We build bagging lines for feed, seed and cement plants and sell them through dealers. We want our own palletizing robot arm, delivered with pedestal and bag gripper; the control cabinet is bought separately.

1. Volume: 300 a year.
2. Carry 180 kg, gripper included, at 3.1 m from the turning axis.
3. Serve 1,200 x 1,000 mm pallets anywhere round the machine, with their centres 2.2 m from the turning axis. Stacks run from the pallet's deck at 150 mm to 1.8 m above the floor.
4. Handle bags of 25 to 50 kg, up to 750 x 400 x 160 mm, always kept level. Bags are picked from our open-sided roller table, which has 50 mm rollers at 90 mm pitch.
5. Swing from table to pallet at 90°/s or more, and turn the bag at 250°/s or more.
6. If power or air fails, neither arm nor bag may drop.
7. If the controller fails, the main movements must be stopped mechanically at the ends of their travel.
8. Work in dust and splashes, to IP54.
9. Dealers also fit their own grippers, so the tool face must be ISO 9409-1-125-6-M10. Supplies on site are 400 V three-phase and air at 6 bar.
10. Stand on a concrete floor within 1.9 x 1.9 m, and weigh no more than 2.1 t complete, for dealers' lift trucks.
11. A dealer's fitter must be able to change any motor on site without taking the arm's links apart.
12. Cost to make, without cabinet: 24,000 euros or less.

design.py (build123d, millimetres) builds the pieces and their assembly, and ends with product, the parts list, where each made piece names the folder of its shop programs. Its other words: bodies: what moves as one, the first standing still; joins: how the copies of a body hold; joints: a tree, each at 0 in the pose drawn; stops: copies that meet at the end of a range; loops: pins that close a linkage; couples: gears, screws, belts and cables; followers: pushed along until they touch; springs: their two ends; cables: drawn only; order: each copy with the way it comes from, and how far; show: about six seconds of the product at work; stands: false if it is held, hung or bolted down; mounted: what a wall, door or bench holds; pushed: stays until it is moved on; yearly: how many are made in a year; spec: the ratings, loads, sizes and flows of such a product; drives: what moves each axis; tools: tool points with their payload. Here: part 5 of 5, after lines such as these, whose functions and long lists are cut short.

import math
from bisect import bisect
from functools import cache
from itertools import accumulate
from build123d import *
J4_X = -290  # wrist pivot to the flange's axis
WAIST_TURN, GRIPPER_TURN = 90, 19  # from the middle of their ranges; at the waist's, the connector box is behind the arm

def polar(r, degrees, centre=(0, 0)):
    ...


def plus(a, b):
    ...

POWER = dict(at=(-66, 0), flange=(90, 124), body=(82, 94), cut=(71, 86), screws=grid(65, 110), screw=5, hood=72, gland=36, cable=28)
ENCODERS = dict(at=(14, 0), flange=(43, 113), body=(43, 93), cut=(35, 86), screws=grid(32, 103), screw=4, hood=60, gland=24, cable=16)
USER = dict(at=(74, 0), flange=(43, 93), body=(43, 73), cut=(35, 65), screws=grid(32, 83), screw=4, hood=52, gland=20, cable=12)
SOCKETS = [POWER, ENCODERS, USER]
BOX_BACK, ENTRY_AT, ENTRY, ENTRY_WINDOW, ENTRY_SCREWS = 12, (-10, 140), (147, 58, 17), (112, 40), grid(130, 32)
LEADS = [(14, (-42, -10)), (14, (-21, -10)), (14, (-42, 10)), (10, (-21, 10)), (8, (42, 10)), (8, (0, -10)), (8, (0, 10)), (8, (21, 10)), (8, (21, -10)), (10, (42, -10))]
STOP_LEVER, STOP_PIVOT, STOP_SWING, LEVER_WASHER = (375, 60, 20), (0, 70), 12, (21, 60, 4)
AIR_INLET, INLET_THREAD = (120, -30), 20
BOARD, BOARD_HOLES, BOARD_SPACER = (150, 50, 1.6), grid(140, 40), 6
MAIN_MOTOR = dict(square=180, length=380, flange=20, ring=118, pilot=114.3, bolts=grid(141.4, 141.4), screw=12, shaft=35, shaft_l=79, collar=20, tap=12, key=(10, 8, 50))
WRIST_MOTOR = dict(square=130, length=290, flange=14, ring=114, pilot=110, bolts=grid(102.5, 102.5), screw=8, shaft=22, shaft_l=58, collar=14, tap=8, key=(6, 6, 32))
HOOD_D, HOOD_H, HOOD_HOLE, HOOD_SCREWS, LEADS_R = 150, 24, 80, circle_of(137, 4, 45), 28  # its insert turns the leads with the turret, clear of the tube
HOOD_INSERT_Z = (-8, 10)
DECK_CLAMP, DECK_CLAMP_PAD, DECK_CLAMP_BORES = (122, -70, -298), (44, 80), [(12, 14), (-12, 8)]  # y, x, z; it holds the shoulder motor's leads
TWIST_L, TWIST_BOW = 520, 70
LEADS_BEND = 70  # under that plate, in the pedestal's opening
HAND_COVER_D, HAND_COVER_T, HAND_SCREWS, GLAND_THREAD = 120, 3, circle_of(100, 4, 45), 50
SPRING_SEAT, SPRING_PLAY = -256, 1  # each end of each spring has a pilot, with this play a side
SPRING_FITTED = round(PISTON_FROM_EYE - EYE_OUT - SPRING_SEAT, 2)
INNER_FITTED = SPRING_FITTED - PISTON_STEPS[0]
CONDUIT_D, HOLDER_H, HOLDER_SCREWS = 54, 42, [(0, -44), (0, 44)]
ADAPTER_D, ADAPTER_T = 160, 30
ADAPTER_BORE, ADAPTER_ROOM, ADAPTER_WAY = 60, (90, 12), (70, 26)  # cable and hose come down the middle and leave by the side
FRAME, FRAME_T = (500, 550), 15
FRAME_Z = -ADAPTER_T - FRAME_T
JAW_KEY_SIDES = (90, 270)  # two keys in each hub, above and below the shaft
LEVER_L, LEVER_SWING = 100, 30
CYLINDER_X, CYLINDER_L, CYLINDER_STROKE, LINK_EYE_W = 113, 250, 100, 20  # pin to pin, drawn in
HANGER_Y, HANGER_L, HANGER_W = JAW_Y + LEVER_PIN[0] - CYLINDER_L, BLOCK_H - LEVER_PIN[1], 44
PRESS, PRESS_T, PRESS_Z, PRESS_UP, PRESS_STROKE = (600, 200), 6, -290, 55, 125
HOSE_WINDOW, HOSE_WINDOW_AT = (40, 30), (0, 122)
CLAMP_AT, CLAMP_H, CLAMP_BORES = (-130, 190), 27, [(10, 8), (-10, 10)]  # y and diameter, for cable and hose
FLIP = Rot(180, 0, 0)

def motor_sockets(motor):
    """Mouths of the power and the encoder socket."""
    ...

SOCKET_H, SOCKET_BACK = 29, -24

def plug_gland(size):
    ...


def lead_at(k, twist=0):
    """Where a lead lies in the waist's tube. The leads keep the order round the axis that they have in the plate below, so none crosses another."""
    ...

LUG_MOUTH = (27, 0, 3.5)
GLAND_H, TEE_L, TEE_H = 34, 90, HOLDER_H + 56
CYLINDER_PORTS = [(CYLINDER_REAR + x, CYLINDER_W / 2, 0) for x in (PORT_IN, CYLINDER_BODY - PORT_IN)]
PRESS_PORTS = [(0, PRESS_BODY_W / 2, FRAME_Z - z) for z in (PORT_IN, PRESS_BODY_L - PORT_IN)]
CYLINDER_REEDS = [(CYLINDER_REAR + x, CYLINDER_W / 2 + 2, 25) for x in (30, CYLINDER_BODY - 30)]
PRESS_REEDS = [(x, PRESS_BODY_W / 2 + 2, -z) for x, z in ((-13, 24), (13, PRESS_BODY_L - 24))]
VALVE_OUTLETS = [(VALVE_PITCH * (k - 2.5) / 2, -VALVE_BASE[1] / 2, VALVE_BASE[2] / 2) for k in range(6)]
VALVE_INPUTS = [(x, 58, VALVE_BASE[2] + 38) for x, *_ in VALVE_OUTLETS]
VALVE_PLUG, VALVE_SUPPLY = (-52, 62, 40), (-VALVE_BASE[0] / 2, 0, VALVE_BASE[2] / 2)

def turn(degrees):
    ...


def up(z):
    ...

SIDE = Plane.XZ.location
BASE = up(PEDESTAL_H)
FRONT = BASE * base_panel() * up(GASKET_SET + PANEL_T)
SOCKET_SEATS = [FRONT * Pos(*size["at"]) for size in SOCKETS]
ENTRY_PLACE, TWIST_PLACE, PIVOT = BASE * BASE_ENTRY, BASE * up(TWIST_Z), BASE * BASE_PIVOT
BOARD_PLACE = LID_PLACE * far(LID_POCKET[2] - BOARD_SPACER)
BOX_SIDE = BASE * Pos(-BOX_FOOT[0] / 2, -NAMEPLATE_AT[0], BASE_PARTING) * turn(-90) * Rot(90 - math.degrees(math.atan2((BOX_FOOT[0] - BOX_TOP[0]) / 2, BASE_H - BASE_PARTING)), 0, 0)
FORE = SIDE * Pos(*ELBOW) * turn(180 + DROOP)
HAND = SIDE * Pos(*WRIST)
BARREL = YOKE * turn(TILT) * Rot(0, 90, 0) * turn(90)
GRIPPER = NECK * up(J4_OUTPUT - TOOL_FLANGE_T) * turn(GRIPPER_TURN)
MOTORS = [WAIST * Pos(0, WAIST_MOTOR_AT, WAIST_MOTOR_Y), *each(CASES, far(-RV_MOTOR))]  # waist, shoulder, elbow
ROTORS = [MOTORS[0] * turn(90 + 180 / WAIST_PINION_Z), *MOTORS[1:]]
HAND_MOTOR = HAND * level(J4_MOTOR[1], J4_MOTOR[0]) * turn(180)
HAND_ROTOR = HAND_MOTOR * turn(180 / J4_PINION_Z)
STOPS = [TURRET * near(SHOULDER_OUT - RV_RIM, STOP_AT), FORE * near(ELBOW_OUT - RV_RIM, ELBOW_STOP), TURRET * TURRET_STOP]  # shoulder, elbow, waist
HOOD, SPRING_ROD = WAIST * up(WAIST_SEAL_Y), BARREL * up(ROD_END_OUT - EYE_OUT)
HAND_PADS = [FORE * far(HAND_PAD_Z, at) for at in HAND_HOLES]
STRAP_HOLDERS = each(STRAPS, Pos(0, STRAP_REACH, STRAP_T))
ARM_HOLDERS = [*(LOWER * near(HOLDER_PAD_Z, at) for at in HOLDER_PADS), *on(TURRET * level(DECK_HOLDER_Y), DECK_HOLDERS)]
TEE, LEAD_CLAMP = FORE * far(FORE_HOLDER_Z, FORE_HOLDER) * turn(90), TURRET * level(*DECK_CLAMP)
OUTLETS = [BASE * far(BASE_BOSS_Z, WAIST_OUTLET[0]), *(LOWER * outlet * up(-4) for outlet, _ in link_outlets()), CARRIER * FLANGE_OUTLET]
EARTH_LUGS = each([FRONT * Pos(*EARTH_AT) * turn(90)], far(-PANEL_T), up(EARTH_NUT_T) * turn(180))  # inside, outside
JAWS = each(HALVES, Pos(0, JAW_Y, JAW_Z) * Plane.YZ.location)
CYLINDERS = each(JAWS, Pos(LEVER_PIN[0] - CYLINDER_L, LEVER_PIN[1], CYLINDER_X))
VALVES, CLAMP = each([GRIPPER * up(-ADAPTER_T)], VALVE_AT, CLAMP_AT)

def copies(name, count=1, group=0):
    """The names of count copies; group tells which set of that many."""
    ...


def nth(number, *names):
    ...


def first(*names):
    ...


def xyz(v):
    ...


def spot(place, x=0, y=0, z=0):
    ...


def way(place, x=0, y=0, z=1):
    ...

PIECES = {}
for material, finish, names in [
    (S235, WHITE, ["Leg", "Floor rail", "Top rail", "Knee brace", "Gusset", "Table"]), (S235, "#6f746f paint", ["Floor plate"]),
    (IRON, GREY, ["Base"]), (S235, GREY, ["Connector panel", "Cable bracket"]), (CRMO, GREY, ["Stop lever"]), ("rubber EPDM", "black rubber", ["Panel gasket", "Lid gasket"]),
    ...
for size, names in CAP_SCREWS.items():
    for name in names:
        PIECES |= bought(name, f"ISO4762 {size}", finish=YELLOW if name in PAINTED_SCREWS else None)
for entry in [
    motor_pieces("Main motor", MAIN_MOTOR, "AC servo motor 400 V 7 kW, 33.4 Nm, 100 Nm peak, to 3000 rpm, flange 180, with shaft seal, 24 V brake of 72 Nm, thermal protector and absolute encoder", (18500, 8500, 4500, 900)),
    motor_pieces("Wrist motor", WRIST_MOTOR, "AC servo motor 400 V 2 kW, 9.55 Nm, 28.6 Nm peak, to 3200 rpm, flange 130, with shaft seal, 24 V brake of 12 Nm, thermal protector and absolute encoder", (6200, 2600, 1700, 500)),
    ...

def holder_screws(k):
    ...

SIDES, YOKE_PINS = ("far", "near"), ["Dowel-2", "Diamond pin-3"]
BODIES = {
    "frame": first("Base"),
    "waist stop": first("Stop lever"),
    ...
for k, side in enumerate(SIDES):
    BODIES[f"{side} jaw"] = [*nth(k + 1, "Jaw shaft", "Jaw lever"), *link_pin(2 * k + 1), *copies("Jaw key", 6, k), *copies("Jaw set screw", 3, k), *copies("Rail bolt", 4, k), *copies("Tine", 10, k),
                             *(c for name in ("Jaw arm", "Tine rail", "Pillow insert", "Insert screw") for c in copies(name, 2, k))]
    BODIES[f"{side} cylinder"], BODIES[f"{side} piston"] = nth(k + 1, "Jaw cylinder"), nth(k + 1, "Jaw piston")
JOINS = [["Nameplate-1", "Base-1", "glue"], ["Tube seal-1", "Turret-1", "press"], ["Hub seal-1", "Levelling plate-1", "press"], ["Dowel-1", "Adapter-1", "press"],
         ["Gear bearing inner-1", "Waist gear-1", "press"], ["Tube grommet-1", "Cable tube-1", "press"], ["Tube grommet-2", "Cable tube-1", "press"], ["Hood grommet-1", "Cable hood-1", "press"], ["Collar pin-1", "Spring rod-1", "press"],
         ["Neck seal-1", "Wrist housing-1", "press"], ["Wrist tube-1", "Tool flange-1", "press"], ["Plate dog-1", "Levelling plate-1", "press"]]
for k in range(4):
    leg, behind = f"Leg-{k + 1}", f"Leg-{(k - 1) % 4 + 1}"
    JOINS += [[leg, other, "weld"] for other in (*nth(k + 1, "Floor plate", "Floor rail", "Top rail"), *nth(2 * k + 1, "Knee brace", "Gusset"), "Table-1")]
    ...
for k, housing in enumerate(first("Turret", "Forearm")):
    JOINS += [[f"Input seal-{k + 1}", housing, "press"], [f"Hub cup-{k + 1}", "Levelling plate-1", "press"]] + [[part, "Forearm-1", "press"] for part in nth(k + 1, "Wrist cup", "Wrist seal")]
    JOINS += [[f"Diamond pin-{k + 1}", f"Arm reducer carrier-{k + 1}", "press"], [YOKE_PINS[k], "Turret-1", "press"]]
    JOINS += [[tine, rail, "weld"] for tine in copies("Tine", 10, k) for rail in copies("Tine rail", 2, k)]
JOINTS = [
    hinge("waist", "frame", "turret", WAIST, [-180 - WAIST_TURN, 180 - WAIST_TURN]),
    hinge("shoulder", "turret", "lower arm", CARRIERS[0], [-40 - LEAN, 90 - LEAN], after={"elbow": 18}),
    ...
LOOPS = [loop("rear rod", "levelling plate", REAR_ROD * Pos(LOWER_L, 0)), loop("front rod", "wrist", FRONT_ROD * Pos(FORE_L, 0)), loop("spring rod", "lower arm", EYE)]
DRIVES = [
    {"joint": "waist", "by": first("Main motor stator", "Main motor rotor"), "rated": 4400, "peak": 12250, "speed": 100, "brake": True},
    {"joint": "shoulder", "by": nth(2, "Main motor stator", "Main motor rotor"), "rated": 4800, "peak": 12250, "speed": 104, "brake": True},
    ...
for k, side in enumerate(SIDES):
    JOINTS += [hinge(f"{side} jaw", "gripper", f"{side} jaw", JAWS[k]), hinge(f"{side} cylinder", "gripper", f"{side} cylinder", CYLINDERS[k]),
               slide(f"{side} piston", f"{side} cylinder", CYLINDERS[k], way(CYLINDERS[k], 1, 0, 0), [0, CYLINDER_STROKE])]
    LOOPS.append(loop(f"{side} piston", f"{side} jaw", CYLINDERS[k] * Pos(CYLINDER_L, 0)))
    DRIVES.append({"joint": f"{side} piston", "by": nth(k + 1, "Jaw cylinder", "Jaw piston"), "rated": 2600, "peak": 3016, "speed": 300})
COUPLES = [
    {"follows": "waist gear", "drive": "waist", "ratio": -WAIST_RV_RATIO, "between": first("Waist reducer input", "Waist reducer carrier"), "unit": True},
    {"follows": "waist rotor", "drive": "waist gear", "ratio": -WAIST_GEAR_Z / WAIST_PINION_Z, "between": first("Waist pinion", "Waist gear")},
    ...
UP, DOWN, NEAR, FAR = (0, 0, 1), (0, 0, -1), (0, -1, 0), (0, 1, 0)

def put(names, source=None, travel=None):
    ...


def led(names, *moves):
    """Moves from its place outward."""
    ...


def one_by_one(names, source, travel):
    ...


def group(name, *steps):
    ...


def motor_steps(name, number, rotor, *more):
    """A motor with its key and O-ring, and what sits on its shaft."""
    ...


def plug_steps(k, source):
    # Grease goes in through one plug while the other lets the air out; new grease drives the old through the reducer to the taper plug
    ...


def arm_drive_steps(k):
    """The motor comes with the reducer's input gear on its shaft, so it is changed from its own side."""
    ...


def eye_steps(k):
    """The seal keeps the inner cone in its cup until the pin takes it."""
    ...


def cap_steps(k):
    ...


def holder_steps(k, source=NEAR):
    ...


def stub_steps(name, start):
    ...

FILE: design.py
def jaw_steps(k):
    along, out = way(JAWS[k]), way(JAWS[k], 1, 0, 0)
    ends = [(2 * k + 1, -along), (2 * k + 2, along)]
    keys = [put(copies("Jaw key", 3, 2 * k + n), way(JAWS[k] * turn(side), 1, 0, 0), 30) for n, side in enumerate(JAW_KEY_SIDES)]
    return [group(f"jaw {k + 1}", put(f"Jaw shaft-{k + 1}"), *keys, put(f"Jaw lever-{k + 1}", along, 170), *(put(f"Jaw arm-{n}", end, 110) for n, end in ends), put(copies("Jaw set screw", 3, k), -out, 50),
                  *(put(nth(n, "Pillow block", "Pillow insert"), end, 70) for n, end in ends), put(copies("Insert screw", 2, k), out, 70)),
            group(f"rack {k + 1}", put(copies("Tine", 10, k)), put(copies("Tine rail", 2, k), -out, 260))]


PANEL_OUT, REARWARD, ALONG_FOREARM = way(FRONT), way(BARREL), way(FORE, 1, 0, 0)
ORDER = [
    put(copies("Floor plate", 4)), put(copies("Leg", 4), UP, 100), put(copies("Floor rail", 4), UP, 700), put(copies("Gusset", 8), UP, 700), put(copies("Knee brace", 8), UP, 500), *one_by_one(copies("Top rail", 4), UP, 150), put("Table-1", UP, 50),
    put(copies("Floor anchor", 12), UP, 60),

    *(group(f"stop {k + 1}", put(f"Stop pin-{k + 1}"), put(f"Stop buffer-{k + 1}", -way(seat), 120)) for k, seat in enumerate(STOPS)),

    group("base", put("Base-1"), put(first("Tube O-ring", "Carrier O-ring"), UP, 50), put("Cable tube-1", UP, 80), put(copies("Tube screw", 4), UP, 280), put("Nameplate-1", way(BOX_SIDE), 40),
          put("Taper plug-1", DOWN, 280), put("Tube grommet-2", DOWN, 280), *one_by_one(first("Lever washer", "Stop lever", "Lever screw"), way(PIVOT), 70), put("Entry plate-1", way(ENTRY_PLACE), 180), put(copies("Entry screw", 4), way(ENTRY_PLACE), 180)),
    group("waist reducer", put(first("Waist reducer case", "Waist reducer carrier", "Waist reducer input")), put("Waist O-ring-1", UP, 80), put("Waist gear-1", UP, 40), put(copies("Waist gear screw", 6), UP, 100),
          put(first("Gear bearing outer", "Gear bearing inner"), UP, 40)),
    group("waist", put("Turret-1"), put("@waist reducer", DOWN, 150), put(copies("Waist case bolt", 16), DOWN, 120),
          put("@base", DOWN, 300), put(copies("Waist carrier bolt", 16), DOWN, 330), put("Tube seal-1", UP, 60), put("Tube grommet-1", UP, 40), *plug_steps(0, UP), *holder_steps(6, UP), *holder_steps(7, UP),
          put("Cable hood-1", UP, 50), put(copies("Hood screw", 4), UP, 50), put("Hood grommet-1", UP, 30), put("Lead clamp-1", UP, 30), put("Clamp screw-2", UP, 50), put(YOKE_PINS, UP, 40),
          put("@stop 3", way(STOPS[2]), 100), put("Stop screw-3", way(STOPS[2]), 140)),
    put("@waist", UP, 100), *(led(copies("Foot bolt", 2, k), (0, 0, 70), polar(600, 45 + 90 * k)) for k in range(4)),
    group("cable bracket", put("Cable bracket-1"), put("Entry plate-2", UP, 280), put(copies("Entry screw", 4, 1), UP, 280)),
    led(["@cable bracket"], (0, 0, -450), (0, 900, 0)), led(copies("Bracket bolt", 2), (0, 0, -450), (0, 900, 0)),
    group("panel", put("Connector panel-1"), *(put(first(f"{name} socket", f"{name} plug"), PANEL_OUT, 60) for name in ("Power", "Harness", "User")), put(copies("Socket screw", 8) + copies("Power socket screw", 4), PANEL_OUT, 120),
          put("Air inlet-1", PANEL_OUT, 40), put("Inlet nut-1", -PANEL_OUT, 30),
          *one_by_one(first("Earth lug", "Earth washer", "Earth stud"), -PANEL_OUT, 40), *one_by_one(["Earth nut-1", "Earth lug-2", "Earth washer-2", "Earth nut-2"], PANEL_OUT, 30)),
    put("Panel gasket-1", PANEL_OUT, 30), put("@panel", PANEL_OUT, 80), put(copies("Panel screw", 10), PANEL_OUT, 110),
    group("battery lid", put("Battery lid-1"), put(copies("Board spacer", 4), DOWN, 30), put("Battery board-1", DOWN, 30), put(copies("Board screw", 4), DOWN, 40)),
    put("Lid gasket-1", UP, 30), put("@battery lid", UP, 50), put(copies("Lid screw", 4), UP, 60),
    motor_steps("Main motor", 1, ROTORS[0], put("Waist pinion-1", DOWN, 80), put("End washer-6", DOWN, 20), put("Pinion screw-1", DOWN, 50)),
    put("@Main motor 1", UP, 600), put(copies("Main motor bolt", 4), UP, 520),

    *(step for k in range(2) for step in (
        motor_steps("Main motor", k + 2, ROTORS[k + 1], put(f"Arm reducer input-{k + 1}", NEAR, 90), put(f"Input screw-{k + 1}", NEAR, 220)),
        group(f"arm reducer {k + 1}", put(nth(k + 1, "Arm reducer case", "Arm reducer carrier")), put(f"Arm reducer O-ring-{k + 1}", FAR, 240), put(nth(k + 1, "Outlet O-ring", "Diamond pin"), NEAR, 30)),
        group(f"hand cover {k + 1}", put(f"Hand cover-{k + 1}"), put(f"Conduit gland-{k + 1}", FAR, 30), put(f"Gland nut-{k + 1}", NEAR, 30)))),
    *arm_drive_steps(0),
    group("lower arm", put("Lower arm-1"), *(put(f"Taper plug-{k + 1}", way(OUTLETS[k]), 30) for k in (1, 2))),
    put("@lower arm", NEAR, 600), put(copies("Bolt washer", 12), NEAR, 300), put(copies("Carrier bolt", 12), NEAR, 300), put("Foot cover-1", NEAR, 150), put(copies("Foot cover screw", 6), NEAR, 150), *holder_steps(4), *holder_steps(5),
    group("forearm", put("Forearm-1"), *arm_drive_steps(1), *(step for k, source in enumerate((NEAR, FAR)) for step in (put(nth(k + 1, "Wrist cup", "Wrist cone"), source, 80), put(f"Wrist seal-{k + 1}", source, 50))),
          *one_by_one(["@hand cover 1", "@hand cover 2"], FAR, 60), put(copies("Hand cover screw", 8), FAR, 60), put("Conduit tee-1", FAR, 60), put(holder_screws(8), FAR, 90)),
    put("@forearm", FAR, 200), put(copies("Bolt washer", 12, 1), NEAR, 220), put(copies("Carrier bolt", 12, 1), NEAR, 220), put("Elbow hub-1", NEAR, 60), put(copies("Hub bolt", 8), NEAR, 130),

    group("spring rod", put("Spring rod-1"), put("Rod collar-1", -REARWARD, 100), put("Collar pin-1", way(BARREL, 1, 0, 0), 80), put("Lock nut-1", -REARWARD, 30), put(first("Rod end", "Rod end ball"), -REARWARD, 80)),
    # A press squeezes the springs while the plate is bolted on. From then on the collar holds them, and the can carries nothing.
    #   To hook the eye on or off, an M14 x 1.5 jack screw takes the place of the can's plug and pushes the rod out: by 6 mm with the lower arm 9 degrees back
    group("balancer", put("Barrel-1"), put("Barrel bush-1", -REARWARD, 120), put("Barrel bush-2", REARWARD, 240), put("Barrel bush-3", NEAR, 50), put("Barrel bush-4", FAR, 50), put("@spring rod", -REARWARD, 720),
          put("Inner spring-1", REARWARD, 700), put("Outer spring-1", REARWARD, 700), put("Spring plate-1", REARWARD, 80), put("Spring plate bolt-1", REARWARD, 80), put("Spring can-1", REARWARD, 340), put(copies("Can screw", 8), REARWARD, 440)),
    put("Balancer pin-1", NEAR, 60), put("@balancer", NEAR, 300), put("End washer-5", NEAR, 30), put("Balancer pin screw-1", NEAR, 130),
    group("yoke", put("Yoke-1"), put("Rod pin-1", FAR, 60), *holder_steps(0), *holder_steps(1)),
    put("@yoke", UP, 600), put(copies("Bolt washer", 4, 6), UP, 60), put(copies("Yoke bolt", 4), UP, 100), *stub_steps("Trunnion pin-", 2), put("Taper plug-5", REARWARD, 30),

    motor_steps("Wrist motor", 1, HAND_ROTOR, put("Wrist pinion-1", DOWN, 60), put("Small washer-1", DOWN, 20), put("Wrist gear screw-1", DOWN, 40)),
    group("wrist reducer", put(first("Wrist reducer case", "Wrist reducer carrier", "Wrist reducer input")), put("Wrist reducer O-ring-1", UP, 100),
          put("Wrist gear-1", UP, 40), put(copies("Wrist gear bolt", 6), UP, 50)),
    group("tool flange", put("Tool flange-1"), put("Wrist tube-1", UP, 40), put("Taper plug-4", way(OUTLETS[3]), 30)),
    group("wrist", put("Wrist housing-1"), put("Neck seal-1", DOWN, 160), put("@wrist reducer", DOWN, 150), put(copies("Wrist case bolt", 8), DOWN, 70), put("@Wrist motor 1", UP, 380), put(copies("Wrist motor bolt", 4), UP, 330),
          put("Flange O-ring-1", DOWN, 30), put("@tool flange", DOWN, 190), put(copies("Flange bolt", 12), DOWN, 70), put("Rod pin-4", NEAR, 60), *plug_steps(3, FAR), *holder_steps(3, FAR)),
    *(group(f"wrist pin {k + 1}", put(f"Wrist pin-{k + 1}"), put(f"Wrist shim-{k + 1}", source, 30)) for k, source in enumerate((FAR, NEAR))),
    put("@wrist", ALONG_FOREARM, 400), *stub_steps("@wrist pin ", 0),

    group("front rod", put("Front rod-1"), *eye_steps(2), *eye_steps(3)),
    put("@front rod", NEAR, 120), *cap_steps(3),
    group("levelling plate", put("Levelling plate-1"), put("Plate dog-1", FAR, 70), put(first("Hub cup", "Hub cone"), FAR, 60), put("Hub seal-1", FAR, 30), put("Hub cup-2", NEAR, 50),
          put(nth(2, "Rod pin") + nth(3, "Rod pin"), FAR, 60), *holder_steps(2)),
    put("@levelling plate", NEAR, 200), put("Hub cone-2", NEAR, 50), put("Hub shim-1", NEAR, 30), put("Hub washer-1", NEAR, 30), put("Hub screw-1", NEAR, 50), put("Hub cap-1", NEAR, 50), put(copies("Hub cap screw", 6), NEAR, 50), *cap_steps(2),
    group("rear rod", put("Rear rod-1"), *eye_steps(0), *eye_steps(1)),
    put("@rear rod", FAR, 120), *cap_steps(0), *cap_steps(1),

    *jaw_steps(0), *jaw_steps(1),
    group("press", put("Press plate-1"), put(copies("Guide rod", 2), UP, 30), put(copies("Press screw", 2), DOWN, 40)),
    group("gripper", put("Gripper frame-1"), put(copies("Guide bush", 2), UP, 80), put(copies("Bush screw", 8), UP, 30), put(first("Press cylinder", "Press rod"), DOWN, 30), put(copies("Press cylinder bolt", 4), UP, 50), put(copies("Hanger", 2), DOWN, 260), put(copies("Hanger bolt", 4), UP, 50),
          *one_by_one(["@jaw 1", "@jaw 2"], DOWN, 300), put(copies("Block bolt", 8), DOWN, 100), *(step for k in range(2) for step in (put(nth(k + 1, "Jaw cylinder", "Jaw piston"), DOWN, 300), put(copies("Shoulder screw", 2, k), -way(JAWS[k]), 60))),
          *(put(copies(name, 2, k), way(JAWS[k]), 20) for k in range(2) for name in ("Link washer", "Link nut")),
          put(first("Valve terminal", "Twin clamp"), UP, 30), put(copies("Valve screw", 4), UP, 80), put("Clamp screw-1", UP, 50), put("Adapter-1", UP, 40), put("Dowel-1", UP, 30), put("@press", DOWN, 440), put("Press screw-3", DOWN, 40),
          *(step for k in range(2) for step in (put(f"@rack {k + 1}", way(JAWS[k], 1, 0, 0), 260), put(copies("Rail bolt", 4, k), way(JAWS[k], 1, 0, 0), 50)))),
    put("@gripper", DOWN, 60), put(copies("Tool bolt", 6), DOWN, 420),
]


# ---------------------------------------------------------------- cables and hoses
def arm_spot(x, y, z):
    return spot(SIDE, x, y, z)


def headed(stations):
    """Stations (body, point, direction); one without a direction takes it from its neighbours."""
    points = [s[1] for s in stations]
    return [(s[0], s[1], s[2] if len(s) > 2 else ((s[1] - points[k - 1]).normalized() + (points[k + 1] - s[1]).normalized()).normalized()) for k, s in enumerate(stations)]


def cable(d, *stations, finish="black rubber"):
    return {"d": d, "finish": finish, "through": [[body, xyz(point), xyz(direction)] for body, point, direction in headed(stations)]}


def mouth(body, place, point, *direction):
    return body, spot(place, *point), way(place, *direction)


def held(body, place, sense):
    return mouth(body, place, (0, 0, HOLDER_H), sense, 0, 0)


def lane(stations, degrees, r):
    """The same way, r off its middle."""
    out, side = [], Vector(0.6, 0.8, 0)
    for body, point, direction in stations:
        side = (side - direction * side.dot(direction)).normalized()
        out.append((body, point + side.rotate(Axis((0, 0, 0), direction), degrees) * r, direction))
    return out


def up_waist(k):
    """Between the bracket's plate and the hood nothing holds a lead. It reaches its place in the ring halfway up, and bows round the axis with its slack."""
    flat, in_ring = spot(FLIP, *LEADS[k][1]), Vector(lead_at(k, WAIST_TURN))

    def at(s):
        across = in_ring + (flat - in_ring) * max(math.cos(math.pi * s), 0) ** 2
        return spot(TWIST_PLACE * turn(WAIST_TURN * s - TWIST_BOW * math.sin(math.pi * s) ** 2), across.X, across.Y, TWIST_L * s)

    return [("frame", at(s), (at(s + 0.01) - at(s - 0.01)).normalized()) for s in (0.25, 0.5, 0.75)]


def from_base(socket, k):
    """From a connector's back or the air inlet, through the box's entry plate, down round a fixed bend to the bracket's, and up the waist."""
    start = (*plus(socket["at"], (0, LEADS[k][1][1] * (1 + k % 2))), SOCKET_BACK) if socket else (*AIR_INLET, -18)
    x, y = LEADS[k][1]
    bend = [mouth("frame", TWIST_PLACE * Pos(0, -LEADS_BEND, -ENTRY[2]) * Rot(-a, 0, 0), (x, LEADS_BEND - y, 0), 0, 0, 1) for a in (120, 60, 0)]
    return [mouth("frame", FRONT, start, 0, 0, -1), *(mouth("frame", ENTRY_PLACE, (x, y, z), 0, 0, -1) for z in (ENTRY[2], -BOX_BACK)), *bend, mouth("frame", TWIST_PLACE, (x, -y, 0), 0, 0, 1),
            *up_waist(k), *(mouth("turret", HOOD, (*lead_at(k), HOOD_H + z), 0, 0, 1) for z in HOOD_INSERT_Z)]


def to_motor(body, place, motor, socket):
    end = motor_sockets(motor)[socket]
    return [mouth(body, place, (end[0] + 25, *end[1:]), -1, 0, 0), mouth(body, place, end, -1, 0, 0)]


def sleeve(body, place, before, after, sense=1):
    """A straight run through a holder."""
    return [mouth(body, place, (sense * x, 0, HOLDER_H), sense, 0, 0) for x in (-before, after)]


def from_input(k):
    """From an input of the valve terminal, over its valves."""
    x, _, z = VALVE_INPUTS[k]
    return [mouth("gripper", VALVES, VALVE_INPUTS[k], 0, 0, 1), ("gripper", spot(VALVES, x, -25, z + 15))]


def clamped(body, place, y, sense=1):
    return [mouth(body, place, (sense * x, y, CLAMP_H / 2), sense, 0, 0) for x in (-18, 18)]


GLAND_MOUTHS = [pad * up(HAND_COVER_T + GLAND_H) for pad in HAND_PADS]
TO_MOTORS = sleeve("turret", ARM_HOLDERS[3], 45, 45)
CONDUIT = headed([
    *sleeve("turret", ARM_HOLDERS[2], 60, 20), ("turret", arm_spot(460, 1212, 60)), ("turret", arm_spot(515, 1190, 290)), ("turret", arm_spot(450, 1225, 520)),
    held("turret", STRAP_HOLDERS[1], 1), held("turret", STRAP_HOLDERS[0], 1), ("turret", arm_spot(-90, 1245, 555)), ("turret", arm_spot(-270, 1340, 480)), ("lower arm", arm_spot(-355, 1500, 415)),
    held("lower arm", ARM_HOLDERS[0], 1), held("lower arm", ARM_HOLDERS[1], 1), ("lower arm", arm_spot(-860, 2631, 415)),
    held("levelling plate", STRAP_HOLDERS[2], -1), ("levelling plate", arm_spot(-1195, 3030, 280)), ("levelling plate", arm_spot(-1110, 3135, -165)), ("forearm", spot(FORE, 110, -530, -300)), ("forearm", spot(FORE, 255, -430, -260)),  # the elbow's slack bows out on the far side
    *sleeve("forearm", TEE, TEE_L / 2, TEE_L / 2, -1), ("forearm", spot(FORE, 340, 10, -270)), ("forearm", spot(FORE, 480, -30, -340)), mouth("forearm", GLAND_MOUTHS[0], (0, 0, 0), 0, 0, -1),
])
IN_FOREARM = headed([mouth("forearm", HAND_PADS[0], (0, 0, -20), 0, 0, -1), mouth("forearm", FORE, (620, -103, 0), 1, 0, 0), mouth("forearm", FORE, (920, -92, 10), 1, 0, 0), mouth("forearm", HAND_PADS[1], (0, 0, -15), 0, 0, 1)])
TO_WRIST = headed([mouth("forearm", GLAND_MOUTHS[1], (0, 0, 0), 0, 0, 1), ("forearm", spot(FORE, 1150, -60, -320)), ("wrist", spot(HAND, 0, -20, -310)), *sleeve("wrist", STRAP_HOLDERS[3], 40, 35, -1)])
# The gripper's cable and hose go down the flange's axis, through the wrist's tube. From the conduit's end to their clamp, 1.2 m take the turn either way
TO_GRIPPER = headed([mouth("wrist", HAND, (-440, 120, -170), 0, 1, 0), ("wrist", spot(HAND, -350, 265, -150)), ("wrist", spot(HAND, -235, 200, -40)), ("wrist", spot(HAND, -255, 85, 0)), mouth("wrist", HAND, (J4_X, 5, 0), 0, -1, 0),
                     mouth("gripper", GRIPPER, (0, 0, 10), 0, 0, -1)])
BLUE, EARTH_CORE = "#2f78b8 plastic", "#8fb52a plastic"


def over_floor(k, d):
    """The last of a lead's way to the cabinet."""
    return [("frame", Vector(26 * k - 20, -800, 140)), ("frame", Vector(26 * k + 10, -980, d / 2), Vector(0.2, -1, 0).normalized())]


# Supply: 400 V three-phase, 20 kVA, fused with 32 A, to the cabinet, whose four servo drives feed the motors. At its stop button they brake with their peak torque (stop category 1);
#   then their contactor opens and the brakes close. The brakes alone stop the shoulder from full speed and load in 31 degrees. The cabinet stands apart and is left out
# Rails at the base: motor phases 400 V, 16 A rated and 48 A peak for waist, shoulder and elbow, 5 A and 15 A for the wrist; brakes 24 V, 1.3 A each, from the drives' brake outputs;
#   encoders 5 V, 0.2 A each, from the drives, backed by 3.3 V, 0.1 mA each, from the battery board's fused cell; valve coils 24 V, 0.13 A each, from the cabinet's outputs;
#   six reed switches and the pressure switch 24 V, 10 mA each, to its inputs; air 6 bar.
# Power socket, 70 A: a cable to each motor with phases, earth and brake pair (14 mm, 4 x 4 + 2 x 1 mm2; wrist 10 mm, 4 x 1.5 + 2 x 0.5 mm2). Each motor's earth core earths the link that it is bolted to;
#   the earth stud joins the base and the socket's earth to a 10 mm2 lead of their own.
# Encoder socket: a shielded 8 mm cable to each encoder, and the battery board's lead. User socket: an 8 mm cable of 16 cores to the valve terminal. Air inlet: a 10 mm hose to it.
# The nine cables through the waist are PUR torsion robot cables, rated for 360 degrees a metre either way, with spiral-wound shields, and the hose is of PU
# Each valve feeds one cylinder by two hoses, and keeps its state without current, so nothing moves at a stop. The non-return inlet holds the jaws if the air fails, and the dump valve frees them.
#   The arm moves on only when the reed switches and the pressure switch agree.
CABLES = [cable(CONDUIT_D, *run, finish="black plastic") for run in (CONDUIT, TO_WRIST, TO_MOTORS)]
for k, (size, seat) in enumerate(zip(SOCKETS, SOCKET_SEATS)):
    CABLES.append(cable(size["cable"], mouth("frame", seat, plug_gland(size), 0, -1, 0), ("frame", Vector(size["at"][0] / 3, -720 - 10 * k, 480)), *over_floor(k, size["cable"])))
CABLES += [
    cable(10, mouth("frame", FRONT, (*AIR_INLET, 26), 0, 0, 1), ("frame", Vector(190, -720, 660)), ("frame", Vector(120, -740, 400)), *over_floor(3, 10), finish=BLUE),
    cable(6, mouth("frame", EARTH_LUGS[1], LUG_MOUTH, 1, 0, 0), ("frame", Vector(-115, -640, 650)), ("frame", Vector(-70, -715, 480)), *over_floor(-1, 6), finish=EARTH_CORE),
    cable(6, mouth("frame", EARTH_LUGS[0], LUG_MOUTH, 1, 0, 0), ("frame", spot(FRONT, -125, 30, -45)), ("frame", spot(FRONT, -105, 42, -62)), mouth("frame", FRONT, (*plus(POWER["at"], (-28, 34)), SOCKET_BACK), 0, 0, 1), finish=EARTH_CORE),
    cable(5, mouth("frame", BOARD_PLACE, (60, 0, BOARD[2]), 0, 0, 1), ("frame", spot(BASE, 35, -490, 225)), mouth("frame", FRONT, (*plus(ENCODERS["at"], (8, 36)), SOCKET_BACK), 0, 0, 1)),
]
OVER_DECK, OVER_DECK_FAR = ("turret", arm_spot(95, 1290, -10)), ("turret", arm_spot(75, 1295, -55))
for socket, (plug, d) in enumerate(((POWER, 14), (ENCODERS, 8))):
    k = 5 * socket
    CABLES += [
        cable(d, *from_base(plug, k), OVER_DECK_FAR, *lane(TO_MOTORS, 180 * socket, 12), ("turret", arm_spot(335, 1300, -140)), ("turret", arm_spot(270, 1425 + 60 * socket, -175)), *to_motor("turret", MOTORS[0], MAIN_MOTOR, socket)),
        cable(d, *from_base(plug, k + 1), OVER_DECK_FAR, *lane(TO_MOTORS, 90 + 180 * socket, 12), ("turret", arm_spot(340, 1215, -210)), ("turret", arm_spot(200, 1190, -305)),
              *clamped("turret", LEAD_CLAMP, DECK_CLAMP_BORES[socket][0], -1), ("turret", arm_spot(-150, 1260, -370)), ("turret", arm_spot(-115, 1410, -500 - 60 * socket)), *to_motor("turret", MOTORS[1], MAIN_MOTOR, socket)),
        cable(d, *from_base(plug, k + 2), OVER_DECK, *lane(CONDUIT, 180 * socket, 13)[:-4], mouth("forearm", TEE, (0, 14 * socket - 6, TEE_H), 0, 0, 1), ("forearm", spot(FORE, 270, -90, -390 - 50 * socket)),
              *to_motor("forearm", MOTORS[2], MAIN_MOTOR, socket)),
        cable(10 - 2 * socket, *from_base(plug, k + 3), OVER_DECK, *lane(CONDUIT + IN_FOREARM + TO_WRIST, 65 + 180 * socket, 12), ("wrist", spot(HAND, -500, -30, -130)), ("wrist", spot(HAND, -562, 10, -30 - 14 * socket)),
              mouth("wrist", HAND, (-562, 150 + 40 * socket, -14 * socket), 0, 1, 0), *to_motor("wrist", HAND_MOTOR, WRIST_MOTOR, socket)),
    ]
for k, (plug, finish, port, (y, d)) in enumerate(zip((USER, None), ("black rubber", BLUE), (VALVE_PLUG, VALVE_SUPPLY), CLAMP_BORES)):
    CABLES.append(cable(d, *from_base(plug, 5 * k + 4), OVER_DECK, *lane(CONDUIT + IN_FOREARM + TO_WRIST, 125 + 180 * k, 12), *lane(TO_GRIPPER, 180 * k, 5),
                        *(mouth("gripper", GRIPPER, (x, y / 2, ADAPTER_ROOM[1] / 2 - ADAPTER_T), -1, 0, 0) for x in (-34, -85)), ("gripper", spot(GRIPPER, -150, 75 + y, 15)), ("gripper", spot(GRIPPER, -190 - y, 150, -5)),
                        *clamped("gripper", CLAMP, y), mouth("gripper", VALVES, port, 1, 0, 0), finish=finish))
for side, cylinder, s in zip(SIDES, CYLINDERS, (1, -1)):
    for port, reed in zip(CYLINDER_PORTS, CYLINDER_REEDS):
        y = s * (HANGER_Y + port[0])
        k, between = round(2.5 + s * (1.5 + (y > 0))), [(75, 128, -10), (128, y + 32, 2)] if y > 0 else [(62, 112, -12), (122, 35, -10), (138, y + 38, 2)]
        for d, shift, start, end, finish in ((8, 0, [mouth("gripper", VALVES, VALVE_OUTLETS[k], 0, -1, 0)], port, BLUE), (3, 8, from_input(k), reed, "black rubber")):
            CABLES.append(cable(d, *start, *(("gripper", spot(GRIPPER, s * x, across, z + shift)) for x, across, z in between),
                                mouth("gripper", GRIPPER, (s * (160 + shift), y, FRAME_Z + FRAME_T / 2), 0, 0, -1), mouth(f"{side} cylinder", cylinder, end, 0, -1, 0), finish=finish))
for k, port, reed, between in zip((2, 3), PRESS_PORTS, PRESS_REEDS, ([(-22, 100, -92), (-18, 52, -66)], [(26, 95, -150), (14, 52, -200)])):
    x = VALVE_OUTLETS[k][0]
    CABLES += [cable(6, mouth("gripper", VALVES, VALVE_OUTLETS[k], 0, -1, 0), mouth("gripper", GRIPPER, (x, HOSE_WINDOW_AT[1], FRAME_Z), 0, 0, -1), *(("gripper", spot(GRIPPER, *at)) for at in between), mouth("gripper", GRIPPER, port, 0, -1, 0), finish=BLUE),
               cable(3, *from_input(k), mouth("gripper", GRIPPER, (2 * x, HOSE_WINDOW_AT[1], FRAME_Z), 0, 0, -1), mouth("gripper", GRIPPER * up(FRAME_Z), reed, 0, -1, 0))]

product = {
    "name": "Bag palletizing robot arm",
    "yearly": 300,
    "pieces": PIECES,
    "bodies": BODIES,
    "joins": JOINS,
    "joints": JOINTS,
    "loops": LOOPS,
    "couples": COUPLES,
    "stops": [{"joint": "waist stop", "at": at, "between": first("Stop lever", "Base")} for at in (0, 2 * STOP_SWING)],
    "followers": [{"joint": "waist stop", "between": ["Stop lever-1", "Stop buffer-3"], "pushed": True}],
    "springs": [{"copy": name, "from": ["balancer", xyz(spot(BARREL, z=SPRING_SEAT))], "to": ["spring rod", xyz(spot(BARREL, z=SPRING_SEAT + fitted))]} for name, fitted in zip(first("Outer spring", "Inner spring"), (SPRING_FITTED, INNER_FITTED))],
    "drives": DRIVES,
    "tools": [{"on": "Tool flange-1", "at": xyz(GRIPPER.position), "payload_kg": 180}],  # gripper and sack together
    "cables": CABLES,
    "order": ORDER,
    "show": [
        {"move": {"shoulder": 12, "elbow": 4, "press": 20}, "seconds": 0.8},
        {"move": {"shoulder": -8, "elbow": -22}, "seconds": 0.9},
        {"move": {"waist": 80, "flange": -99}, "seconds": 1.3},
        {"move": {"shoulder": 24, "elbow": -6}, "seconds": 1},
        {"move": {"far piston": CYLINDER_STROKE, "near piston": CYLINDER_STROKE, "press": -PRESS_UP}, "seconds": 0.5},
        {"move": {"shoulder": -8, "elbow": -22}, "seconds": 0.8},
        {"move": {"waist": 0, "flange": 0, "shoulder": 0, "elbow": 0}, "seconds": 1.3},
        {"move": {"far piston": 0, "near piston": 0, "press": 0}, "seconds": 0.5},
    ],
    "stands": False,
    "mounted": copies("Floor plate", 4) + copies("Floor anchor", 12),
    "spec": {"grams": 1700000, "volts": 400, "mates": [["Tool flange-1", "PCD 125"]], "loads": [{"on": "Tool flange-1", "newtons": 1770, "way": [0, 0, -1], "at": xyz(GRIPPER.position)}],
             "work": [{"drive": f"{side} piston", "by": "fluid", "out": f"{side} jaw", "travel": 2 * LEVER_SWING, "newtons": 185000, "rated": 2827} for side in SIDES]},
}
